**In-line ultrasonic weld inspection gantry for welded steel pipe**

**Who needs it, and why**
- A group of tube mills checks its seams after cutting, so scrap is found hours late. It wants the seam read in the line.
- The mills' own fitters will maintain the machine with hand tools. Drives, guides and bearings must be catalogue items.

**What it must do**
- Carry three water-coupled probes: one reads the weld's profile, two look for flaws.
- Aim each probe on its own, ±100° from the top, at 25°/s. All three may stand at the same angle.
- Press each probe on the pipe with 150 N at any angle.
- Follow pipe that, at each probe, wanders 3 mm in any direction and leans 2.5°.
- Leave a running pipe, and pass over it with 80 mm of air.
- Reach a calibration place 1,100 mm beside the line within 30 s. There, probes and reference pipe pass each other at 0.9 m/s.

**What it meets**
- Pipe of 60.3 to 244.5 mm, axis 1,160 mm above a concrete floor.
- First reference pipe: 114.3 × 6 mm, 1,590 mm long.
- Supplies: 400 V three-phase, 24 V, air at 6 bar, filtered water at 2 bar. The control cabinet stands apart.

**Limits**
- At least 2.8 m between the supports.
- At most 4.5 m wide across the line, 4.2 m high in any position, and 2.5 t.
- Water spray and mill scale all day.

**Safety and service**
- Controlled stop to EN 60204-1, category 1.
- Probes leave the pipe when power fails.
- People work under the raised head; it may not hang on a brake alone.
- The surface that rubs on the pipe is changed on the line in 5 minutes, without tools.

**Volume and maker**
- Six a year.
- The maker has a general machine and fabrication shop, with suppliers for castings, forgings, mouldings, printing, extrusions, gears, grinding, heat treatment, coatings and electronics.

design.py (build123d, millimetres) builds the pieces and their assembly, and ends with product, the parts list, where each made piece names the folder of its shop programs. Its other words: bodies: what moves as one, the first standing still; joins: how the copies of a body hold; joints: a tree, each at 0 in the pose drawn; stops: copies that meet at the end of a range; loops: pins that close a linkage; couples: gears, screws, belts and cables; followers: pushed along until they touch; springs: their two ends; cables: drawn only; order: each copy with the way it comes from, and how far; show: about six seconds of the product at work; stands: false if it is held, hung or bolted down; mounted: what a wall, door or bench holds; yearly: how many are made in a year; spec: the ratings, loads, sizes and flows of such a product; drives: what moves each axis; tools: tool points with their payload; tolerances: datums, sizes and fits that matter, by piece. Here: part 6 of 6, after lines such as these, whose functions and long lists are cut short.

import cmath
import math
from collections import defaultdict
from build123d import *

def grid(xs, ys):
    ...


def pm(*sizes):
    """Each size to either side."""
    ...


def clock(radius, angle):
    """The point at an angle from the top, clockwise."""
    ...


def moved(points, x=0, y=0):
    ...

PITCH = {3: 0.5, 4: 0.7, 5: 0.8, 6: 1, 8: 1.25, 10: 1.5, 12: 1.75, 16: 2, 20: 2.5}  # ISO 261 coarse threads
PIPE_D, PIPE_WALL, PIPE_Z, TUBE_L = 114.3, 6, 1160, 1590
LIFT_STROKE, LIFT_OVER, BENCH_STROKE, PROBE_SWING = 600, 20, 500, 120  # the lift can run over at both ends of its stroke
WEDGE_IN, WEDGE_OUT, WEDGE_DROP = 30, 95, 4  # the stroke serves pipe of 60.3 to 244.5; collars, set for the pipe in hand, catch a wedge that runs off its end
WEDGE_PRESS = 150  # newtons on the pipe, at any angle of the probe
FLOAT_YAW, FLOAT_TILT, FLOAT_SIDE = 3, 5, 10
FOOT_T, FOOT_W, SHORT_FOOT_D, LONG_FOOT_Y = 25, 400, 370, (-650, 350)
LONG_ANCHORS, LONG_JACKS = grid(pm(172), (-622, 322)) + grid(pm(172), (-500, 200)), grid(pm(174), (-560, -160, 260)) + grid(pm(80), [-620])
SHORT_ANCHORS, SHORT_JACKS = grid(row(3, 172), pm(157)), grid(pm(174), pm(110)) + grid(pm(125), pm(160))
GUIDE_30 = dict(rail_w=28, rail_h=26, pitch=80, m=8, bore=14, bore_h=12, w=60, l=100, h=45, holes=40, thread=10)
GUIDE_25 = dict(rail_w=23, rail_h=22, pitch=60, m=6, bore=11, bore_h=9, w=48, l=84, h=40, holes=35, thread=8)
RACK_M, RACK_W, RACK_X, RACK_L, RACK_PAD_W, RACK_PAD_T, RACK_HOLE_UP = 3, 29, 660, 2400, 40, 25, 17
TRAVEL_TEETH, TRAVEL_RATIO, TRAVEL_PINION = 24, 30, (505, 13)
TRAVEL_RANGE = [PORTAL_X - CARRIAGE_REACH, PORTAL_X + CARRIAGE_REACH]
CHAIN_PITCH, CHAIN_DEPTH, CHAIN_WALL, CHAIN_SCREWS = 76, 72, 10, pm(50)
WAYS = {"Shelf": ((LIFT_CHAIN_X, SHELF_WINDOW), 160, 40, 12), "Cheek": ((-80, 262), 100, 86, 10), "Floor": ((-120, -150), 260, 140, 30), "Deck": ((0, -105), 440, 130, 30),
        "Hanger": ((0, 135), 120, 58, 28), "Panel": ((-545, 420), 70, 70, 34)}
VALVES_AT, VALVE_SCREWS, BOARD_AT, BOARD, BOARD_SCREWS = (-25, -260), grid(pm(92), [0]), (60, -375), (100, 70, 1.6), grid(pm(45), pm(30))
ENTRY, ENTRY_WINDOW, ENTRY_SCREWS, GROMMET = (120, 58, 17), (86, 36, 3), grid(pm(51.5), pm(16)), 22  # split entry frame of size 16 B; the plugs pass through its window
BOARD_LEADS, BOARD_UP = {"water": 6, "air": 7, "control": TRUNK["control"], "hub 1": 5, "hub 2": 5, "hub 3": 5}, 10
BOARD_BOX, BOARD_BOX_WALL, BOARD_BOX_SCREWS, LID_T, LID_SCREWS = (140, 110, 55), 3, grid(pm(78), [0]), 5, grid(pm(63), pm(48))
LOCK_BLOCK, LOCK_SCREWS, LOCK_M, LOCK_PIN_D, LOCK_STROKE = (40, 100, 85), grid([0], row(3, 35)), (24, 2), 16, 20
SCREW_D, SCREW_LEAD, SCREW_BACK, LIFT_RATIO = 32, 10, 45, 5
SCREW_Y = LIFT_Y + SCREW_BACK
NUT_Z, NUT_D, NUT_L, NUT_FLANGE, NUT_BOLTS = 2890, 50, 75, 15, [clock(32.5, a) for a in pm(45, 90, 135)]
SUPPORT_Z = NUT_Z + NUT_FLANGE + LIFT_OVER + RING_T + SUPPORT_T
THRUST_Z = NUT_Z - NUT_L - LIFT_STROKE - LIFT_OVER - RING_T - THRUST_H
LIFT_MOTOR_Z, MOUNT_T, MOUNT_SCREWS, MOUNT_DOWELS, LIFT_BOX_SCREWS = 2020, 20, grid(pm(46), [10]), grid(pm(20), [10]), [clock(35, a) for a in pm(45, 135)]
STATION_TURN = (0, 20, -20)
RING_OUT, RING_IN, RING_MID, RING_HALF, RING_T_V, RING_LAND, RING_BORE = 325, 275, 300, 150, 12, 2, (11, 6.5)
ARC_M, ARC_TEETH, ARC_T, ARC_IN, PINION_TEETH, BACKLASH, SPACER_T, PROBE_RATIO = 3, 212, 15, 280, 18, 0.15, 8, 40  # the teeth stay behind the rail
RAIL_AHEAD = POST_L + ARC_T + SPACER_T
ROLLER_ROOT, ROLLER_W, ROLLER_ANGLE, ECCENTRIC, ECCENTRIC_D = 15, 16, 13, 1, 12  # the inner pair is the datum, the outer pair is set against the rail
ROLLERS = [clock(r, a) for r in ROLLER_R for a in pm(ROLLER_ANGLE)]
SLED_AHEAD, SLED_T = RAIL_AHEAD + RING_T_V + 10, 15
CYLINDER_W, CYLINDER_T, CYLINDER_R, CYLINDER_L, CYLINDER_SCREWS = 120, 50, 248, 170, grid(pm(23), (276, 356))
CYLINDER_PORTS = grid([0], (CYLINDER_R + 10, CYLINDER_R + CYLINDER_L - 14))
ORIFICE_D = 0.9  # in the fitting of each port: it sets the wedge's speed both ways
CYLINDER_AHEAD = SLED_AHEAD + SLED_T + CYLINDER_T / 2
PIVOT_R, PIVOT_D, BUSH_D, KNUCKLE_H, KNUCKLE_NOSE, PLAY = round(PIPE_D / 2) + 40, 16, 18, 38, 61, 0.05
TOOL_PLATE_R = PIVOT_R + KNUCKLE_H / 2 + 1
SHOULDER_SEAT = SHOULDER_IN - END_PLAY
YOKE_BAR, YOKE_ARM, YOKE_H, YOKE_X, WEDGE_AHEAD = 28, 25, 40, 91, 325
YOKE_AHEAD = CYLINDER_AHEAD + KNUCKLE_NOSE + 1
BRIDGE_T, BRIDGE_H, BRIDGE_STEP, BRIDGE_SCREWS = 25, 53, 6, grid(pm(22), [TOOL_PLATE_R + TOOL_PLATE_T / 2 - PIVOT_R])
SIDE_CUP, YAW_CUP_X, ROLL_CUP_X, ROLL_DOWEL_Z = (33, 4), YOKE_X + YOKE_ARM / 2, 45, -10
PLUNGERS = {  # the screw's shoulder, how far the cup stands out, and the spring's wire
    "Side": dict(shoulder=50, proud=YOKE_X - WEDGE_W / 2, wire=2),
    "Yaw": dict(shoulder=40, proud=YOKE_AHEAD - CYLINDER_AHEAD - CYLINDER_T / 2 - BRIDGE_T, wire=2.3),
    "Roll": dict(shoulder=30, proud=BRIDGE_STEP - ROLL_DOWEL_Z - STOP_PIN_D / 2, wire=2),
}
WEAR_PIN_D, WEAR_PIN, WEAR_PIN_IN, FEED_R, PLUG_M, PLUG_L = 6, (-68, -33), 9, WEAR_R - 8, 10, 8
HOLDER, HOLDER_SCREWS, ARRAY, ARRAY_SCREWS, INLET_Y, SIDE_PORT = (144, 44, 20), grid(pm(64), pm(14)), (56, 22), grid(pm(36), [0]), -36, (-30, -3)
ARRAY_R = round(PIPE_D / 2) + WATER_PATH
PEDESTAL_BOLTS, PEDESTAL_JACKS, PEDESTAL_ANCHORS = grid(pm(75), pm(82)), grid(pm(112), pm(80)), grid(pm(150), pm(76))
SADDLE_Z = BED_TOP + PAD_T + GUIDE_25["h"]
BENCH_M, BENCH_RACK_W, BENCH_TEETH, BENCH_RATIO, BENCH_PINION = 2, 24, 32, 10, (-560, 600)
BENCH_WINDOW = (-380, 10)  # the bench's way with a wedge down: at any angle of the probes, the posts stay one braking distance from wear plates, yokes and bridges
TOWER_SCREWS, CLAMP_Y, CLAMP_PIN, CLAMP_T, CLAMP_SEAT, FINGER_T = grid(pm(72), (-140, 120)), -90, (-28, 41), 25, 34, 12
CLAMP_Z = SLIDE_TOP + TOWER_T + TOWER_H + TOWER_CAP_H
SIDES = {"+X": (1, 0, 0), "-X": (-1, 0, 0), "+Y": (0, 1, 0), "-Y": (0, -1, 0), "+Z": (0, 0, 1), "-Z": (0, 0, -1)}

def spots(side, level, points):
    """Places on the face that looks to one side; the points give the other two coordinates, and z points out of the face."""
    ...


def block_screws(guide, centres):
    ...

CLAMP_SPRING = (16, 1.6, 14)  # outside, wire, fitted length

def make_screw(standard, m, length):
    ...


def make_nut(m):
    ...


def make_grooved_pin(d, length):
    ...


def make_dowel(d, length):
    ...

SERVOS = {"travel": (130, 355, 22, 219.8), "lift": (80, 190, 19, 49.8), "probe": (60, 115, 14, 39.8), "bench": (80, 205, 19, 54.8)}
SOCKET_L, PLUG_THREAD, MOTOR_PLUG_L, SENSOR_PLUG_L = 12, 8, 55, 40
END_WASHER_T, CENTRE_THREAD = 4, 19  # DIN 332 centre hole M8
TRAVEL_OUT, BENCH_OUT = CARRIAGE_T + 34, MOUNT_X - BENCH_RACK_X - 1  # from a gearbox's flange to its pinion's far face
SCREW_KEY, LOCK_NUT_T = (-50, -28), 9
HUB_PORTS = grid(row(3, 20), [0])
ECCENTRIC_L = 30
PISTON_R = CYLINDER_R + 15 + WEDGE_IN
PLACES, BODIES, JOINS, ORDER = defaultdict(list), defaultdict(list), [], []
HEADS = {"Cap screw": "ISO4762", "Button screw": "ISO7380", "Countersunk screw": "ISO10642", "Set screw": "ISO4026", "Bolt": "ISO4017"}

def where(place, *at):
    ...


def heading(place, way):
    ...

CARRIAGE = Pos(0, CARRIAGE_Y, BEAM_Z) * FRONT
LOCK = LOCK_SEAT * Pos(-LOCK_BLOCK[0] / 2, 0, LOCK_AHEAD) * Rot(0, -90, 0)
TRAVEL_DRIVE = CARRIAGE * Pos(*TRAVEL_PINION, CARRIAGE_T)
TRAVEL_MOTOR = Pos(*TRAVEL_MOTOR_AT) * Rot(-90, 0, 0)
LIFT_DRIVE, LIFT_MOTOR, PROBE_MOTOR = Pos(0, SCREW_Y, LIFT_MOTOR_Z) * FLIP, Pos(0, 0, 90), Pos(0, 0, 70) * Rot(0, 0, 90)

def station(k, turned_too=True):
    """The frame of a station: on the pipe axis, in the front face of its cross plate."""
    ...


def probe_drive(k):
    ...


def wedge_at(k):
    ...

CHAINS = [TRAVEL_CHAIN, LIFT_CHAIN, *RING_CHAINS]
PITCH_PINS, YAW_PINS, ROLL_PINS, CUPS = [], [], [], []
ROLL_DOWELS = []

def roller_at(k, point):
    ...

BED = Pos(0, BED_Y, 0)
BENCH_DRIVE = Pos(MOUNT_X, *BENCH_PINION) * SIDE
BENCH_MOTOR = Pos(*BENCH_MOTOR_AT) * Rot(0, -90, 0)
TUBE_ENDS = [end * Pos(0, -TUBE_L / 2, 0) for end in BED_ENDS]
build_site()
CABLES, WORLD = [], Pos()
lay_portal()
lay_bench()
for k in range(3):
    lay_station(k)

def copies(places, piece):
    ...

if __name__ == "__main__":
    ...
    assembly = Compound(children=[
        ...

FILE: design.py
        *copies(PLACES["Dowel 6x14"], make_dowel(6, 14)),  # Dowel 6x14
        *copies(PLACES["Dowel 6x30"], make_dowel(6, 30)),  # Dowel 6x30
        *copies(PLACES["Dowel 8x24"], make_dowel(8, 24)),  # Dowel 8x24
        *copies(PLACES["Dowel 8x50"], make_dowel(8, 50)),  # Dowel 8x50
        *copies(PLACES["Dowel 10x30"], make_dowel(10, 30)),  # Dowel 10x30
        *copies(PLACES["Dowel 12x40"], make_dowel(12, 40)),  # Dowel 12x40
        *copies(PLACES["Grooved pin 8x20"], make_grooved_pin(8, 20)),  # Grooved pin 8x20
        *copies(PLACES["Grooved pin 8x24"], make_grooved_pin(8, 24)),  # Grooved pin 8x24
        *copies(PLACES["Grooved pin 8x50"], make_grooved_pin(8, 50)),  # Grooved pin 8x50
        *copies(PLACES["Grooved pin 12x24"], make_grooved_pin(12, 24)),  # Grooved pin 12x24
        PLACES["Nut M12"][0] * make_nut(12),  # Nut M12-1
        *copies(PLACES["Nut M16"], make_nut(16)),  # Nut M16
        *copies(PLACES["Set screw M5x8"], make_screw("ISO4026", 5, 8)),  # Set screw M5x8
    ])

GREEN, ORANGE, GREY, DARK, BLACK = "#86b86c paint", "#e8762c paint", "#9c9b99 paint", "#3c3c44 paint", "#18181c paint"
ANODISED, BRIGHT, SILVER, STAINLESS, POLYAMIDE = "#9d9b98 anodised aluminium", "aluminium", "#b9b9bb paint", "stainless steel", "#202026 plastic"
S235, S355, ALU, ALU_SHEET, INOX = "mild steel S235", "structural steel S355", "aluminium 6061-T6", "aluminium 5052-H32", "stainless steel 304"

MADE = [
    (S235, GREEN, ["Long foot", "Short foot", "Long rib", "Rib gusset", "Foot gusset", "Top gusset", "Left column", "Right column", "Top flange", "Beam seat", "Beam", "Beam cap",
                   "Hoist pad", "Rail pad", "Stop pad", "Rack pad", "Stop block", "Pedestal foot", "Pedestal", "Pedestal gusset", "Pedestal flange", "Bed seat", "Bed", "Bed cap", "Bench pad",
                   "Drive shelf", "Drive mount", "Eye pad", "Hose peg", "Cable arch", "Chain tray"]),
    (S235, ORANGE, ["Back plate", "Cheek", "Floor", "Deck", "Hanger plate", "Hanger gusset", "Panel strip", "Chain shelf"]),
    (S235, GREY, ["Carriage plate", "Drive ledge", "Chain arm", "Switch bracket", "Post base", "Post plate", "Post cap", "Vee post", "Post gusset"]),
    (S235, DARK, ["Drive guard", "Roof", "Cable cleat"]),
    (S235, "zinc steel", ["Switch flag", "Flag bar", "Top flag", "Bench flag", "Striker", "Bearing cap", "Lock block"]),
    (S355, "zinc steel", ["Clamp arm", "Clamp finger"]),
    (S235, "#3a3838 oiled steel", ["Reference tube"]),
    (ALU, ANODISED, ["Cage side", "Cross plate", "Slide", "End plate", "Front panel"]),
    (ALU, BRIGHT, ["Nut bracket", "Rail bar", "Screw support", "Thrust block", "Motor mount", "Tie bar", "Ring post", "Rail spacer", "End stop", "Probe carriage", "Motor guard",
                   "Guard post", "Saddle"]),
    (ALU, "#18181c anodised aluminium", ["Knuckle", "Bridge", "Yoke", "Probe holder"]),
    (ALU, "#857860 anodised aluminium", ["Wedge body"]),
    (ALU_SHEET, "#c2c3cf paint", ["Housing", "Water panel"]),
    (INOX, STAINLESS, ["Long spreader", "Short spreader", "Hanger shim", "Mount shim", "Hatch", "Chain drum", "Curl bracket", "Keeper", "Membrane frame",
                       "Side spring", "Yaw spring", "Roll spring", "Clamp spring"]),
    ("stainless steel 303", STAINLESS, ["Trunnion", "Plunger cup"]),
    ("stainless steel 420", STAINLESS, ["Ring rail", "Probe pinion"]),
    ("stainless steel 420", "blackened steel", ["Toothed arc", "Wear plate"]),
    ("acetal (POM)", "white plastic", ["Stop peg"]),
    ("silicone", "clear", ["Membrane"]),
    ("FR4", "green plastic", ["Valve board"]),
]


def bought(name, finish, grams, threads=(), **more):
    return {"bought": name, "finish": finish, "grams": grams, **({"threads": list(threads)} if threads else {}), **more}


def tapped(side, level, points, m, depth, pitch=None, male=False):
    return [{"male": male, "d": m, "pitch": pitch or PITCH[m], "from": where(p), "to": where(p, 0, 0, -depth)} for p in spots(side, level, points)]


def stud(m, length, pitch=None):
    return tapped("+Z", 0, [(0, 0)], m, length, pitch, male=True)


def sockets(side, level, points, m):
    return tapped(side, level + SOCKET_L * sum(SIDES[side]), points, m, SOCKET_L, 1, male=True)


def servo_unit(axis, name, grams):
    looks, (size, length) = {"motor": BLACK, "rotor": "steel", "gearbox": SILVER, "output": "steel"}, SERVOS[axis.lower()][:2]
    threads = {"motor": sockets("+X", size / 2, [(0, 0.4 * length)], 23)} if axis != "Travel" else {}
    return {f"{axis} {part}": bought(name, look, g, threads.get(part, ())) for (part, look), g in zip(looks.items(), grams)}


TRAVEL_UNIT = "servo gearmotor 400 V 1 kW 3.2 N m with 24 V brake and absolute encoder, right-angle gearbox 30:1"
LIFT_UNIT = "servo gearmotor 400 V 1 kW 3.2 N m with 24 V brake 6 N m and absolute encoder, planetary gearbox 5:1"
PROBE_UNIT = "servo gearmotor IP67 230 V 200 W 0.64 N m with 24 V brake and absolute encoder, planetary gearbox 40:1"
BENCH_UNIT = "servo gearmotor IP67 400 V 750 W 2.4 N m with 24 V brake 3.2 N m and absolute encoder, right-angle planetary gearbox 10:1"
TRAVEL_SET, BENCH_SET, SCREW_SET = "rack and pinion set module 3, 24 teeth, hardened", "rack and pinion set module 2, 32 teeth, stainless, nitrocarburised and black oxidised", "ball screw 32 x 10 with flanged nut"
THRUST_SET, ROLLER = "angular contact ball bearing 7205, sealed, matched pair", "V track roller 42 mm, sealed stainless ball bearing on a concentric stud"
ECCENTRIC_ROLLER = "V track roller 42 mm, sealed stainless ball bearing on a through stud, 1 mm eccentric"
CYLINDER = "air cylinder 32 x 125 with two switches in a guide unit with four sealed ball bushings on 20 mm stainless rods, 90 N m tilt, 25 N m twist, its tool plate bored to order"
ACQUISITION, AIR_SET = "phased array acquisition unit 32/256, IP55, 24 V 60 W", "air service unit G1/4: shut-off valve, filter, regulator, pressure switch"
BOX_SET = "connector box IP65 with five M23 hybrid servo sockets, two 24-pole sockets for 24 V and signals, M12 sockets for Ethernet and the stop circuit, and a two-channel emergency stop"
LOCK_SET = "indexing plunger M24 x 2 with hardened 16 mm pin, stroke 20, spring, rest position, and a 24 V sensor that reports the pin drawn back"
LIFT_CHAIN_SET = "cable chain 72 x 200, pitch 76, with threaded inserts and strain relief in its end links"

BOUGHT = {
    **servo_unit("Travel", TRAVEL_UNIT, (8500, 2500, 9000, 2000)), "Motor plug": bought(TRAVEL_UNIT, "#e0604e plastic", 150),
    **servo_unit("Lift", LIFT_UNIT, (3000, 900, 1700, 450)),
    **servo_unit("Probe", PROBE_UNIT, (1100, 300, 900, 220)),
    **servo_unit("Bench", BENCH_UNIT, (2900, 850, 3600, 900)),
    "Lift gearbox": bought(LIFT_UNIT, SILVER, 1700, tapped("-Z", 0, LIFT_BOX_SCREWS, 6, 12)),
    "Bench gearbox": bought(BENCH_UNIT, BLACK, 3600),
    "Travel output": bought(TRAVEL_UNIT, "steel", 2000, tapped("-Z", 1 - TRAVEL_OUT, [(0, 0)], 8, CENTRE_THREAD)),
    "Bench output": bought(BENCH_UNIT, "steel", 900, tapped("-Z", 1 - BENCH_OUT, [(0, 0)], 8, CENTRE_THREAD)),
    "Pinion washer": bought("shaft end washer 9 x 36 x 4", "zinc steel", 30), "Bearing washer": bought("shaft end washer 9 x 28 x 4", "zinc steel", 17),
    "Travel rail": bought("profile guide rail size 30, 2840 long", "steel", 12700),
    "Rail cover": bought("self-adhesive stainless cover strip 20 x 0.3 for a size 30 rail", STAINLESS, 135),
    "Lift rail": bought("profile guide rail size 30, 1160 long", "steel", 5200),
    "Bench rail": bought("profile guide rail size 25, 1660 long, stainless", "steel", 5300),
    "Guide block": bought("linear ball guide block size 30 with scrapers", "steel", 880, tapped("+Z", GUIDE_30["h"], block_screws(GUIDE_30, [(0, 0)]), 8, GUIDE_30["thread"])),
    "Bench block": bought("linear ball guide block size 25, stainless, with double seals and scrapers", "steel", 510, tapped("+Z", GUIDE_25["h"], block_screws(GUIDE_25, [(0, 0)]), 6, GUIDE_25["thread"])),
    "Travel rack": bought(TRAVEL_SET, GREEN, 14000), "Travel pinion": bought(TRAVEL_SET, "blackened steel", 700),
    "Bench rack": bought(BENCH_SET, "blackened steel", 6100), "Bench pinion": bought(BENCH_SET, "blackened steel", 460),
    "Ball screw": bought(SCREW_SET, "steel", 4900, stud(25, 12, 1.5) + tapped("+Z", SUPPORT_Z - THRUST_Z - 2, [(0, 0)], 8, CENTRE_THREAD)),
    "Screw key": bought("parallel key DIN 6885 6 x 6 x 22", "steel", 6), "Ball nut": bought(SCREW_SET, "steel", 1000),
    "Thrust inner": bought(THRUST_SET, "steel", 110), "Thrust outer": bought(THRUST_SET, "steel", 150),
    "Support inner": {"bought": "BEARING 6204"}, "Support outer": {"bought": "BEARING 6204"},
    "Lock nut": bought("self-locking shaft nut KMK5, M25 x 1.5", "blackened steel", 35, tapped("-Z", 0, [(0, 0)], 25, LOCK_NUT_T, 1.5)),
    "Coupling": bought("fail-safe steel jaw coupling 160 N m, backlash-free, with clamp hubs, bores 20 with keyways", "steel", 1100),
    "Lock body": bought(LOCK_SET, STAINLESS, 140, stud(LOCK_M[0], LOCK_BLOCK[0], LOCK_M[1])), "Lock pin": bought(LOCK_SET, STAINLESS, 110),
    "Buffer ring": bought("polyurethane buffer ring 48 x 34 x 15", "#c8a040 plastic", 16),
    "Buffer": bought("polyurethane buffer 40 x 25 with M8 stud and bonded steel end plates", BLACK, 70, stud(8, 10)),
    "Damper": bought("hydraulic end stop 150 J with M12 stud", "blackened steel", 380, stud(12, 18)),
    "Hoist ring": bought("swivel hoist ring M20, 2 t", "blackened steel", 1900, stud(20, 28)),
    "Anchor": bought("concrete anchor M20 with hexagon head and washer", "zinc steel", 160),  # the mass of what stands above the floor
    "Eye bolt": bought("eye bolt DIN 580 M12", "zinc steel", 180, stud(12, 20)),
    "Limit switch": bought("inductive limit switch 40 x 40, flush, range 20 on all metals, 24 V PNP normally closed, M12 socket, slotted base", BLACK, 130, sockets("-Y", -20, [(0, 25)], 12)),
    "Air unit": bought(AIR_SET, SILVER, 1100), "Air knob": bought(AIR_SET, "#c03020 plastic", 40),
    "Air tank": bought("air reservoir 1 l, 10 bar, stainless, on two feet, with a check valve in its inlet, a hand vent and hose couplings", STAINLESS, 1300),
    "Cable tie": bought("polyamide cable tie 4.8 with self-adhesive mount 25 x 25", POLYAMIDE, 3),
    "Connector box": bought(BOX_SET, GREY, 6000), "Stop button": bought(BOX_SET, "#c02018 plastic", 60),
    "Water inlet": bought("wall-mounted ball valve G3/8 with hose couplings", "brass", 420),
    "Earth lug": bought("ring terminal M6 for 10 mm2, with serrated washer", "zinc steel", 6),
    "Cleat lining": bought("slit EPDM clamping profile, pierced for each cable", "black rubber", 65, material="rubber EPDM"),
    **{f"{way} trim": bought("self-adhesive EPDM edge trim, cut to length", "black rubber", 30, material="rubber EPDM") for way in WAYS},
    "Nyloc nut": {"bought": "ISO7040 M5", "finish": STAINLESS}, "Clinch nut": {"bought": "CLINCH M5"},
    "Hardened clinch nut": {"bought": "CLINCH M5", "finish": STAINLESS, "material": "stainless steel 420"},  # the heat-treated kind that is sold for stainless sheet
    "Bench socket": bought("modular heavy-duty socket IP65: 4 poles 400 V 16 A, 4 screened poles for the encoder, 12 poles 24 V", GREY, 350),
    "Module": bought(ACQUISITION, "#34343a paint", 8000), "Module handle": bought(ACQUISITION, "chrome", 60),
    "Probe plug": bought("phased array probe plug 160-pole, keyed: 128 elements, the check probe, and their returns", BLACK, 180),
    "Air valves": bought("valve terminal: three 5/2 spring-return valves 24 V 2 W, each with a proportional regulator 0.05 to 5 bar, 4 to 20 mA, 24 V 2.4 W on its pressing side", SILVER, 2400),
    "Water valves": bought("water manifold with three solenoid valves 24 V 5 W, flow regulators and flow switches", "brass", 1200),
    "Breather": bought("brass breather M12", "brass", 45, stud(12, 15)),
    "Board box": bought("die-cast box IP66 140 x 110 x 55 with fixing ears and board bosses", GREY, 420, tapped("+Z", BOARD_BOX[2], LID_SCREWS, 4, 10) + tapped("+Z", BOARD_UP, BOARD_SCREWS, 3, 8)),
    "Board lid": bought("gasketed lid IP66 140 x 110, cut out 86 x 36 and tapped to order", GREY, 170, tapped("+Z", LID_T, ENTRY_SCREWS, 5, LID_T)),
    "Entry frame": bought("split cable entry frame IP66 120 x 58 with gasket and eight grommets for cables of 3 to 15", POLYAMIDE, 110),
    "Sensor hub": bought("M12 sensor distributor, 3 ports, 24 V, IP67", "#d8c030 plastic", 90, sockets("+Z", 18, HUB_PORTS, 12)),
    "Sensor plug": bought("M12 plug, 4-pole, A-coded, IP67", BLACK, 14, tapped("-Z", -PLUG_THREAD, [(0, 0)], 12, PLUG_THREAD, 1)),
    "Sensor cap": bought("M12 blanking cap, IP67", BLACK, 2, tapped("-Z", -PLUG_THREAD, [(0, 0)], 12, PLUG_THREAD, 1)),
    "Motor connector": bought("M23 hybrid servo plug for power, brake and encoder, keyed, 630 V 30 A", "chrome", 90, tapped("-Z", -PLUG_THREAD, [(0, 0)], 23, PLUG_THREAD, 1)),
    "Air fitting": bought(f"push-in restrictor fitting M10 x 1 for 6 mm tube, fixed orifice {ORIFICE_D}", "chrome", 10, stud(10, 6, 1)),
    "Roller stud": bought(ROLLER, STAINLESS, 60, stud(10, 14)), "Roller wheel": bought(ROLLER, STAINLESS, 90),
    "Eccentric stud": bought(ECCENTRIC_ROLLER, STAINLESS, 70, tapped("+Z", 1 - SLED_T, [(ECCENTRIC, 0)], 10, ECCENTRIC_L + 1 - SLED_T, male=True)), "Eccentric wheel": bought(ECCENTRIC_ROLLER, STAINLESS, 90),
    "Roller washer": {"bought": "ISO7089 M10", "finish": STAINLESS}, "Roller nut": {"bought": "ISO7040 M10", "finish": STAINLESS},
    "Cylinder body": bought(CYLINDER, BRIGHT, 2200, tapped("-Y", -CYLINDER_T / 2, CYLINDER_PORTS, 10, 7, 1)),
    "Cylinder rods": bought(CYLINDER, "chrome", 2200, tapped("-Z", TOOL_PLATE_R + SHOULDER_SEAT, [(0, 0)], 12, 22) + tapped("-Y", -CYLINDER_T / 2, moved(BRIDGE_SCREWS, y=PIVOT_R), 6, 13)),
    "Stop collar": bought("stainless clamp collar 20 x 40 x 15, clip type with an M6 screw across its slit", STAINLESS, 105),
    "Yaw screw": bought("shoulder screw ISO 7379 16 x 50, M12, with locking patch", STAINLESS, 130, stud(12, 18)),
    "Roll screw": bought("shoulder screw ISO 7379 16 x 40, M12, with locking patch", STAINLESS, 115, stud(12, 18)),
    **{f"{kind} plunger screw": bought(f"shoulder screw ISO 7379 6 x {p['shoulder']}, M5, with locking patch", STAINLESS, 4 + p["shoulder"] // 5, stud(5, 9.5)) for kind, p in PLUNGERS.items()},
    "Trunnion washer": bought("large washer ISO 7093 6.4 x 18 x 1.6", STAINLESS, 3),
    "Flanged bush": bought("polymer flanged bush 16 x 18 x 12", "#d8c890 plastic", 2),
    "Pitch bush": bought("polymer flanged bush 12 x 14 x 20", "#d8c890 plastic", 1),
    "Chamber seal": bought("O-ring 80 x 2, silicone 50 Shore", "#b03828 rubber", 1, material="silicone"),
    "Array seal": bought("O-ring 50 x 2, silicone 50 Shore", "#b03828 rubber", 0.6, material="silicone"),
    "Feed seal": bought("O-ring 10 x 2, silicone 50 Shore", "#b03828 rubber", 0.15, material="silicone"),
    "Array": bought(f"curved phased array probe, 128 elements, 5 MHz, radius {ARRAY_R}", STAINLESS, 350),
    "Check probe": bought("single-element coupling check probe M10 with sealing ring", STAINLESS, 35, stud(10, 15)),
    "Brass plug": bought("brass socket plug M10 x 8 with thread sealant", "brass", 4, stud(PLUG_M, PLUG_L)),
    "Water coupling": bought("brass quick coupling M12 with sealing ring, 6 mm bore", "brass", 120, stud(12, 13)),
    "Latch": bought("stainless draw latch 400 N with adjustable eye, clip type", STAINLESS, 25),
    "Catch": bought("latch catch pin M5", STAINLESS, 7, stud(5, 7)),
    **{f"Travel {part}": bought("cable chain 72 x 170, pitch 76, with strain relief in its end links", POLYAMIDE, 190) for part in ("foot link", "link", "head link")},
    "Lift link": bought(LIFT_CHAIN_SET, POLYAMIDE, 200),
    "Lift end link": bought(LIFT_CHAIN_SET, POLYAMIDE, 220, tapped("-Y", -CHAIN_DEPTH / 2, grid([CHAIN_PITCH / 2], CHAIN_SCREWS), 8, CHAIN_WALL)),
    **{f"Ring {part}": bought("reverse-bend cable chain 40 x 44, pitch 60, with strain relief in its end links", POLYAMIDE, 26) for part in ("foot link", "link", "head link")},
}


def standard(name):
    """Small and flush screws, which the head's spray reaches, are stainless; all go in with thread locker."""
    kind, _, size = name.rpartition(" ")
    if kind == "Grooved pin":
        d, length = map(int, size.split("x"))
        return bought(f"stainless grooved pin ISO 8740 {d} x {length}", STAINLESS, round(0.0062 * d * d * length))
    wet = kind in ("Button screw", "Countersunk screw", "Set screw") or size[:3] in ("M4x", "M5x", "M6x") or size in ("M8x60", "6x14", "6x30", "8x50")
    return {"bought": f"{ {**HEADS, 'Nut': 'ISO4032', 'Dowel': 'ISO2338'}[kind]} {size}", "finish": STAINLESS if wet else "zinc steel"}


PIECES = {name: {"folder": name.lower().replace(" ", "_"), "material": material, "finish": finish} for material, finish, names in MADE for name in names} | BOUGHT
PIECES |= {name: standard(name) for name in PLACES if name not in PIECES}
for name, jacks in (("Long foot", LONG_JACKS), ("Short foot", SHORT_JACKS), ("Pedestal foot", PEDESTAL_JACKS)):
    PIECES[name]["threads"] = tapped("+Z", FOOT_T, jacks, 16, FOOT_T)


def hinge(name, on, place, way="+Z", moves=None, **more):
    return {"name": name, "type": "hinge", "on": on, "moves": moves or name, "at": where(place), "axis": heading(place, way), **more}


def slide(name, on, moves, place, way, limits, **more):
    return {"name": name, "type": "slide", "on": on, "moves": moves, "at": where(place), "axis": heading(place, way), "range": list(limits), **more}


def geared(axis, k, joint, shaft, spin, ratio, gearing, between, **more):
    """The output shaft follows its axis, and the rotor follows through the gearbox."""
    return [{"follows": shaft, "drive": joint, "ratio": ratio, "between": between, **more},
            {"follows": spin, "drive": shaft, "ratio": gearing, "between": [f"{axis} rotor-{k}", f"{axis} output-{k}"], "unit": True}]


LIFT_RANGE, WEDGES_UP = (-LIFT_OVER, LIFT_STROKE + LIFT_OVER), {f"wedge {n}": WEDGE_OUT for n in (1, 2, 3)}
JOINTS = [
    slide("travel", "frame", "carriage", CARRIAGE, "+X", TRAVEL_RANGE, after={"lift": LIFT_STROKE}),
    slide("lift", "carriage", "lift", Pos(0, SCREW_Y, NUT_Z), "+Z", LIFT_RANGE, after=WEDGES_UP),
    slide("bench", "frame", "slide", BED * Pos(0, 0, SADDLE_Z), "+Y", pm(BENCH_STROKE), after=WEDGES_UP),  # with a wedge down it keeps within BENCH_WINDOW
    slide("lift lock", "carriage", "lift lock", LOCK, "-Z", (0, LOCK_STROKE), holds_by=["Lock pin-1", "Lock body-1"]),
    hinge("travel pinion", "carriage", TRAVEL_DRIVE, "-Z"), hinge("travel rotor", "carriage", TRAVEL_DRIVE * TRAVEL_MOTOR),
    hinge("screw", "lift", Pos(0, SCREW_Y, THRUST_Z)), hinge("lift rotor", "lift", LIFT_DRIVE * LIFT_MOTOR, "-Z"),
    hinge("bench pinion", "frame", BENCH_DRIVE), hinge("bench rotor", "frame", BENCH_DRIVE * BENCH_MOTOR),
]
COUPLES = [
    *geared("Travel", 1, "travel", "travel pinion", "travel rotor", -360 / (math.pi * RACK_M * TRAVEL_TEETH), TRAVEL_RATIO, ["Travel pinion-1", "Travel rack-1"], unit=True),
    *geared("Lift", 1, "lift", "screw", "lift rotor", 360 / SCREW_LEAD, LIFT_RATIO, ["Ball screw-1", "Ball nut-1"], unit=True),
    *geared("Bench", 1, "bench", "bench pinion", "bench rotor", -360 / (math.pi * BENCH_M * BENCH_TEETH), BENCH_RATIO, ["Bench pinion-1", "Bench rack-1"], unit=True),
]
STOPS = [
    {"joint": "travel", "at": TRAVEL_RANGE[0], "between": ["Striker-1", "Buffer-1"]}, {"joint": "travel", "at": TRAVEL_RANGE[1], "between": ["Striker-3", "Buffer-2"]},
    {"joint": "lift", "at": LIFT_RANGE[0], "between": ["Buffer ring-2", "Ball nut-1"]}, {"joint": "lift", "at": LIFT_RANGE[1], "between": ["Buffer ring-1", "Ball nut-1"]},
    {"joint": "bench", "at": -BENCH_STROKE, "between": ["Saddle-1", "Damper-1"]}, {"joint": "bench", "at": BENCH_STROKE, "between": ["Saddle-2", "Damper-2"]},
    *({"joint": "lift lock", "at": end, "between": ["Lock pin-1", "Lock body-1"]} for end in (0, LOCK_STROKE)),
]
DRIVES = [
    {"joint": "travel", "by": ["Travel motor-1", "Travel rotor-1"], "rated": 2300, "peak": 6500, "speed": 300, "brake": True},
    {"joint": "lift", "by": ["Lift motor-1", "Lift rotor-1"], "rated": 8500, "peak": 20000, "speed": 100, "brake": True},
    {"joint": "bench", "by": ["Bench motor-1", "Bench rotor-1"], "rated": 680, "peak": 2000, "speed": 1000, "brake": True},
]
SPRINGS = [{"copy": f"Clamp spring-{n}", "from": ["slide", where(end, 0, CLAMP_Y, CLAMP_Z)], "to": ["slide", where(end, 0, CLAMP_Y, CLAMP_Z + CLAMP_SPRING[2])]} for n, end in enumerate(TUBE_ENDS, 1)]
LOOPS, FOLLOWERS = [], []

for chain in CHAINS:
    least, most = chain.limits
    for k, (body, drawn) in enumerate(chain.bends(0).items(), 1):
        JOINTS.append(hinge(body, chain.bodies[k - 1], chain.places[k], range=[round(least - 4 * (k > 1) - drawn, 3), round(most - drawn, 3)], limp=True))
    LOOPS.append({"between": chain.bodies[-2:], "at": where(chain.places[-1]), "axis": heading(chain.places[-1], "+Z")})

for k, turn in enumerate(STATION_TURN):
    n, wedge, lifted = k + 1, wedge_at(k), {"after": {f"wedge {k + 1}": 60}, "holds_by": "load"}
    JOINTS += [
        hinge(f"probe {n}", "lift", station(k) * Pos(0, -RAIL_AHEAD - RING_T_V / 2, 0), "+Y", range=[end - turn for end in pm(PROBE_SWING)]),
        hinge(f"pinion {n}", f"probe {n}", probe_drive(k), "-Z"), hinge(f"probe rotor {n}", f"probe {n}", probe_drive(k) * PROBE_MOTOR, "-Z"),
        *(hinge(f"roller {n}{letter}", f"probe {n}", roller_at(k, p), "-Z") for letter, p in zip("abcd", ROLLERS)),
        slide(f"wedge {n}", f"probe {n}", f"wedge slide {n}", station(k) * Pos(0, -CYLINDER_AHEAD, PISTON_R), "+Z", (-WEDGE_DROP, WEDGE_OUT)),  # with the collars at the rods' ends it reaches in by WEDGE_IN
        hinge(f"yaw {n}", f"wedge slide {n}", station(k) * Pos(0, -CYLINDER_AHEAD, PIVOT_R), moves=f"knuckle {n}", range=pm(FLOAT_YAW), **lifted),
        hinge(f"roll {n}", f"knuckle {n}", station(k) * Pos(0, -YOKE_AHEAD - YOKE_BAR / 2, PIVOT_R), "+Y", moves=f"yoke {n}", range=pm(FLOAT_TILT), **lifted),
        {**hinge(f"float {n}", f"yoke {n}", wedge, "+X", moves=f"wedge {n}", range={"slide": pm(FLOAT_SIDE), "turn": pm(FLOAT_TILT)}, **lifted), "type": "turn-slide"},
    ]
    COUPLES += geared("Probe", n, f"probe {n}", f"pinion {n}", f"probe rotor {n}", ARC_TEETH / PINION_TEETH, PROBE_RATIO, [f"Probe pinion-{n}", f"Toothed arc-{n}"])
    STOPS += [{"joint": f"wedge {n}", "at": end, "between": [copy, f"Cylinder body-{n}"]} for end, copy in ((-WEDGE_DROP, f"Stop collar-{2 * n}"), (WEDGE_OUT, f"Cylinder rods-{n}"))]
    STOPS += [{"joint": f"yaw {n}", "at": end, "between": [f"Knuckle-{n}", YAW_PINS[k]]} for end in pm(FLOAT_YAW)]
    STOPS += [{"joint": f"roll {n}", "at": end, "between": [f"Yoke-{n}", ROLL_PINS[k]]} for end in pm(FLOAT_TILT)]
    STOPS += [{"joint": f"float {n}.turn", "at": end, "between": [PITCH_PINS[k], f"Yoke-{n}"]} for end in pm(FLOAT_TILT)]
    STOPS += [{"joint": f"float {n}.slide", "at": end, "between": [f"Trunnion washer-{2 * k + j}", f"Yoke-{n}"]} for j, end in enumerate(pm(FLOAT_SIDE), 1)]
    DRIVES += [{"joint": f"probe {n}", "by": [f"Probe motor-{n}", f"Probe rotor-{n}"], "rated": 240, "peak": 580, "speed": 30, "brake": True},
               {"joint": f"wedge {n}", "by": [f"Cylinder body-{n}", f"Cylinder rods-{n}"], "rated": 360, "peak": 480, "speed": 400}]

CUP_TRAVEL = {"Side": FLOAT_SIDE, "Yaw": math.ceil(clock(YAW_CUP_X, FLOAT_YAW)[0]), "Roll": math.ceil(clock(ROLL_CUP_X, FLOAT_TILT)[0] + 0.5)}
for p in CUPS:
    k, back = p["station"], p["floor"] * Pos(0, 0, p["fitted"])
    meets = {"Side": f"Yoke-{k + 1}", "Yaw": f"Bridge-{k + 1}", "Roll": ROLL_DOWELS[k][p["side"]]}[p["kind"]]
    JOINTS.append(slide(p["name"], p["on"], p["name"], back, "-Z", (0, CUP_TRAVEL[p["kind"]])))
    STOPS.append({"joint": p["name"], "at": 0, "between": [p["cup"], p["screw"]]})
    FOLLOWERS.append({"joint": p["name"], "between": [p["cup"], meets], "toward": -1})
    SPRINGS.append({"copy": p["spring"], "from": [p["on"], where(p["floor"])], "to": [p["name"], where(back)]})

def show(*moves):
    steps, now = [], defaultdict(float)
    for seconds, move in moves:
        rolling = [chain for chain in CHAINS if chain.joint in move]
        count, start = max([1] + [round(abs(c.last_fixed(move[c.joint]) - c.last_fixed(now[c.joint]))) for c in rolling]), dict(now)
        for k in range(1, count + 1):
            before = dict(now)
            now.update({joint: start.get(joint, 0) + (value - start.get(joint, 0)) * k / count for joint, value in move.items()})
            step = {joint: now[joint] for joint in move}
            for chain in rolling:
                middle = int(chain.last_fixed((before[chain.joint] + now[chain.joint]) / 2) + chain.loop / 2)
                free, drawn = [chain.bodies[i] for i in (middle, middle + 1, -2)], chain.bends(0)
                step |= {body: round(bend - drawn[body], 3) + 0 for body, bend in chain.bends(now[chain.joint]).items() if body not in free}
            steps.append({"move": step, "seconds": round(seconds / count, 3), **({"steady": True} if rolling else {})})
    return steps


def each(joint, value):
    return {f"{joint} {n}": value for n in (1, 2, 3)}


product = {
    "name": "In-line ultrasonic weld inspection gantry",
    "yearly": 6,
    "pieces": PIECES,
    "bodies": dict(BODIES),
    "joins": JOINS,
    "joints": JOINTS,
    "couples": COUPLES,
    "stops": STOPS,
    "drives": DRIVES,
    "springs": SPRINGS,
    "loops": LOOPS,
    "followers": FOLLOWERS,
    # A wedge carries no work: its payload is the water in it and the largest wear plate.
    "tools": [{"on": f"Wear plate-{k + 1}", "at": where(wedge_at(k), 0, 0, PIPE_D / 2 - PIVOT_R), "payload_kg": 2} for k in range(3)],
    # Supply, from the cabinet at the connector box and the bench socket: 400 V 3~ 16 A for the servo amplifiers, and 24 V 20 A, which leaves the cabinet only through
    # electronic breakers sized to each cable: 3 A for the control cable (0.5 mm2; F1 on the valve board is 2 A), 1 A for the limit, lock and pressure switches (0.34 mm2),
    # 10 A for the acquisition units (1.5 mm2), 2 A for each brake (0.5 mm2). Air 6 bar comes through the service unit and the reservoir, filtered water 2 bar through its own inlet.
    # Connector box: a screened M23 socket for each of the five servos; 24-pole X1 for the control cable (22 poles); 24-pole X2 for the four limit switches (6),
    # the lift lock (3), the pressure switch (2) and the acquisition units' supply (4); M12 X-coded for Ethernet; M12 for the two stop channels. No socket mixes 400 V with signals but the servos' own.
    # Earth: a 10 mm2 wire to a lug of its own on the portal, the lift and the bench; each motor has its earth core besides.
    # Travel and lift motors (400 V, 3 A, 9 A peak): a servo amplifier each, with brake output and encoder input; hybrid cables 4 x 1.5 mm2 + brake + encoder pairs.
    # Probe motors 1 to 3 (230 V, 1.6 A, 5 A peak): the same, hybrid cables 4 x 0.75 mm2 through the travel, lift and ring chains.
    # Bench motor (400 V, 2 A, 6 A peak) with its brake, and the two bench switches: their amplifier, its brake output and its limit inputs, through the bench socket.
    # Two travel switches and the lift's lower and upper switch: limit inputs of their amplifiers, a sensor cable each. Air pressure switch: a controller input, by the grey cable.
    # Air and water valves (24 V, 2 and 5 W): Q1 to Q6 of the valve board, commanded through the yellow control cable, which also returns the cylinder and flow switches.
    # Three proportional regulators (24 V, 2.4 W): fed by the valve board, which passes on a 4 to 20 mA setpoint for each from the control cable. The controller takes the wedge's
    # 109 N of weight off by that station's encoder: air force = WEDGE_PRESS - 109 N x cos(angle from the top), which is 0.5 bar at the top, 1.9 at 90 degrees and 2.5 at 120.
    # Arrays and coupling check probes: one acquisition unit each (24 V, 2.5 A), fed and read through the black power and Ethernet cable, from unit to unit.
    # Interlocks, by the absolute encoders and the cylinder switches: travel only with the lift up. The bench leaves BENCH_WINDOW only while all three cylinders report their
    # wedges up, and a wedge is lowered over the bench only within it, whatever the probes' angles; lifted wedges clear the posts at every angle.
    # The lift runs only with all wedges up and all probes within 60 degrees of the top, so that the largest pipe passes the wear plates on its way through the cage's throat.
    # Lift lock: its sensor enables the lift's amplifier, by a sensor cable, only while the pin is drawn back. The pin is put in before anyone works under the head or on the lift's drive.
    # Stop button and the gates of the mill's fence, which guards all axes: two channels to the cabinet's safety relay. It frees the air valves so that the wedges lift,
    # has all amplifiers brake their motors, and after 0.3 s takes the torque off and drops all six brakes (stop category 1).
    "cables": CABLES,
    "order": ORDER,
    "tolerances": {"together": [["Top flange", "Beam seat"], ["Back plate", "Thrust block"], ["Back plate", "Motor mount"]]},
    "stands": False,
    "mounted": ["Long foot-1", "Short foot-1", "Pedestal foot-1", "Pedestal foot-2", *(f"Anchor-{n + 1}" for n in range(len(PLACES["Anchor"])))],
    "show": show((0.8, {"bench": BENCH_WINDOW[0]}), (0.9, {"bench": BENCH_WINDOW[1], **each("probe", 50)}), (1.4, {"bench": -200, **each("probe", -67)}), (1, {**WEDGES_UP, **each("probe", 0)}),
                 (0.7, {"bench": 350}), (1.2, {"lift": LIFT_STROKE}), (1.6, {"travel": 14 * CHAIN_PITCH})),
    "spec": {
        "grams": 1900000,
        "flows": [{"of": "water", "bar": 2, "bore": 5, "in": where(wedge_at(k), 0, INLET_Y, 80), "out": where(wedge_at(k), 0, 0, PIPE_D / 2 + 5 - PIVOT_R)} for k in range(3)],
        "loads": [{"on": "Wear plate-1", "newtons": WEDGE_PRESS, "way": [0, 0, 1], "at": where(wedge_at(0), 0, 0, PIPE_D / 2 - PIVOT_R)}],
    },
}
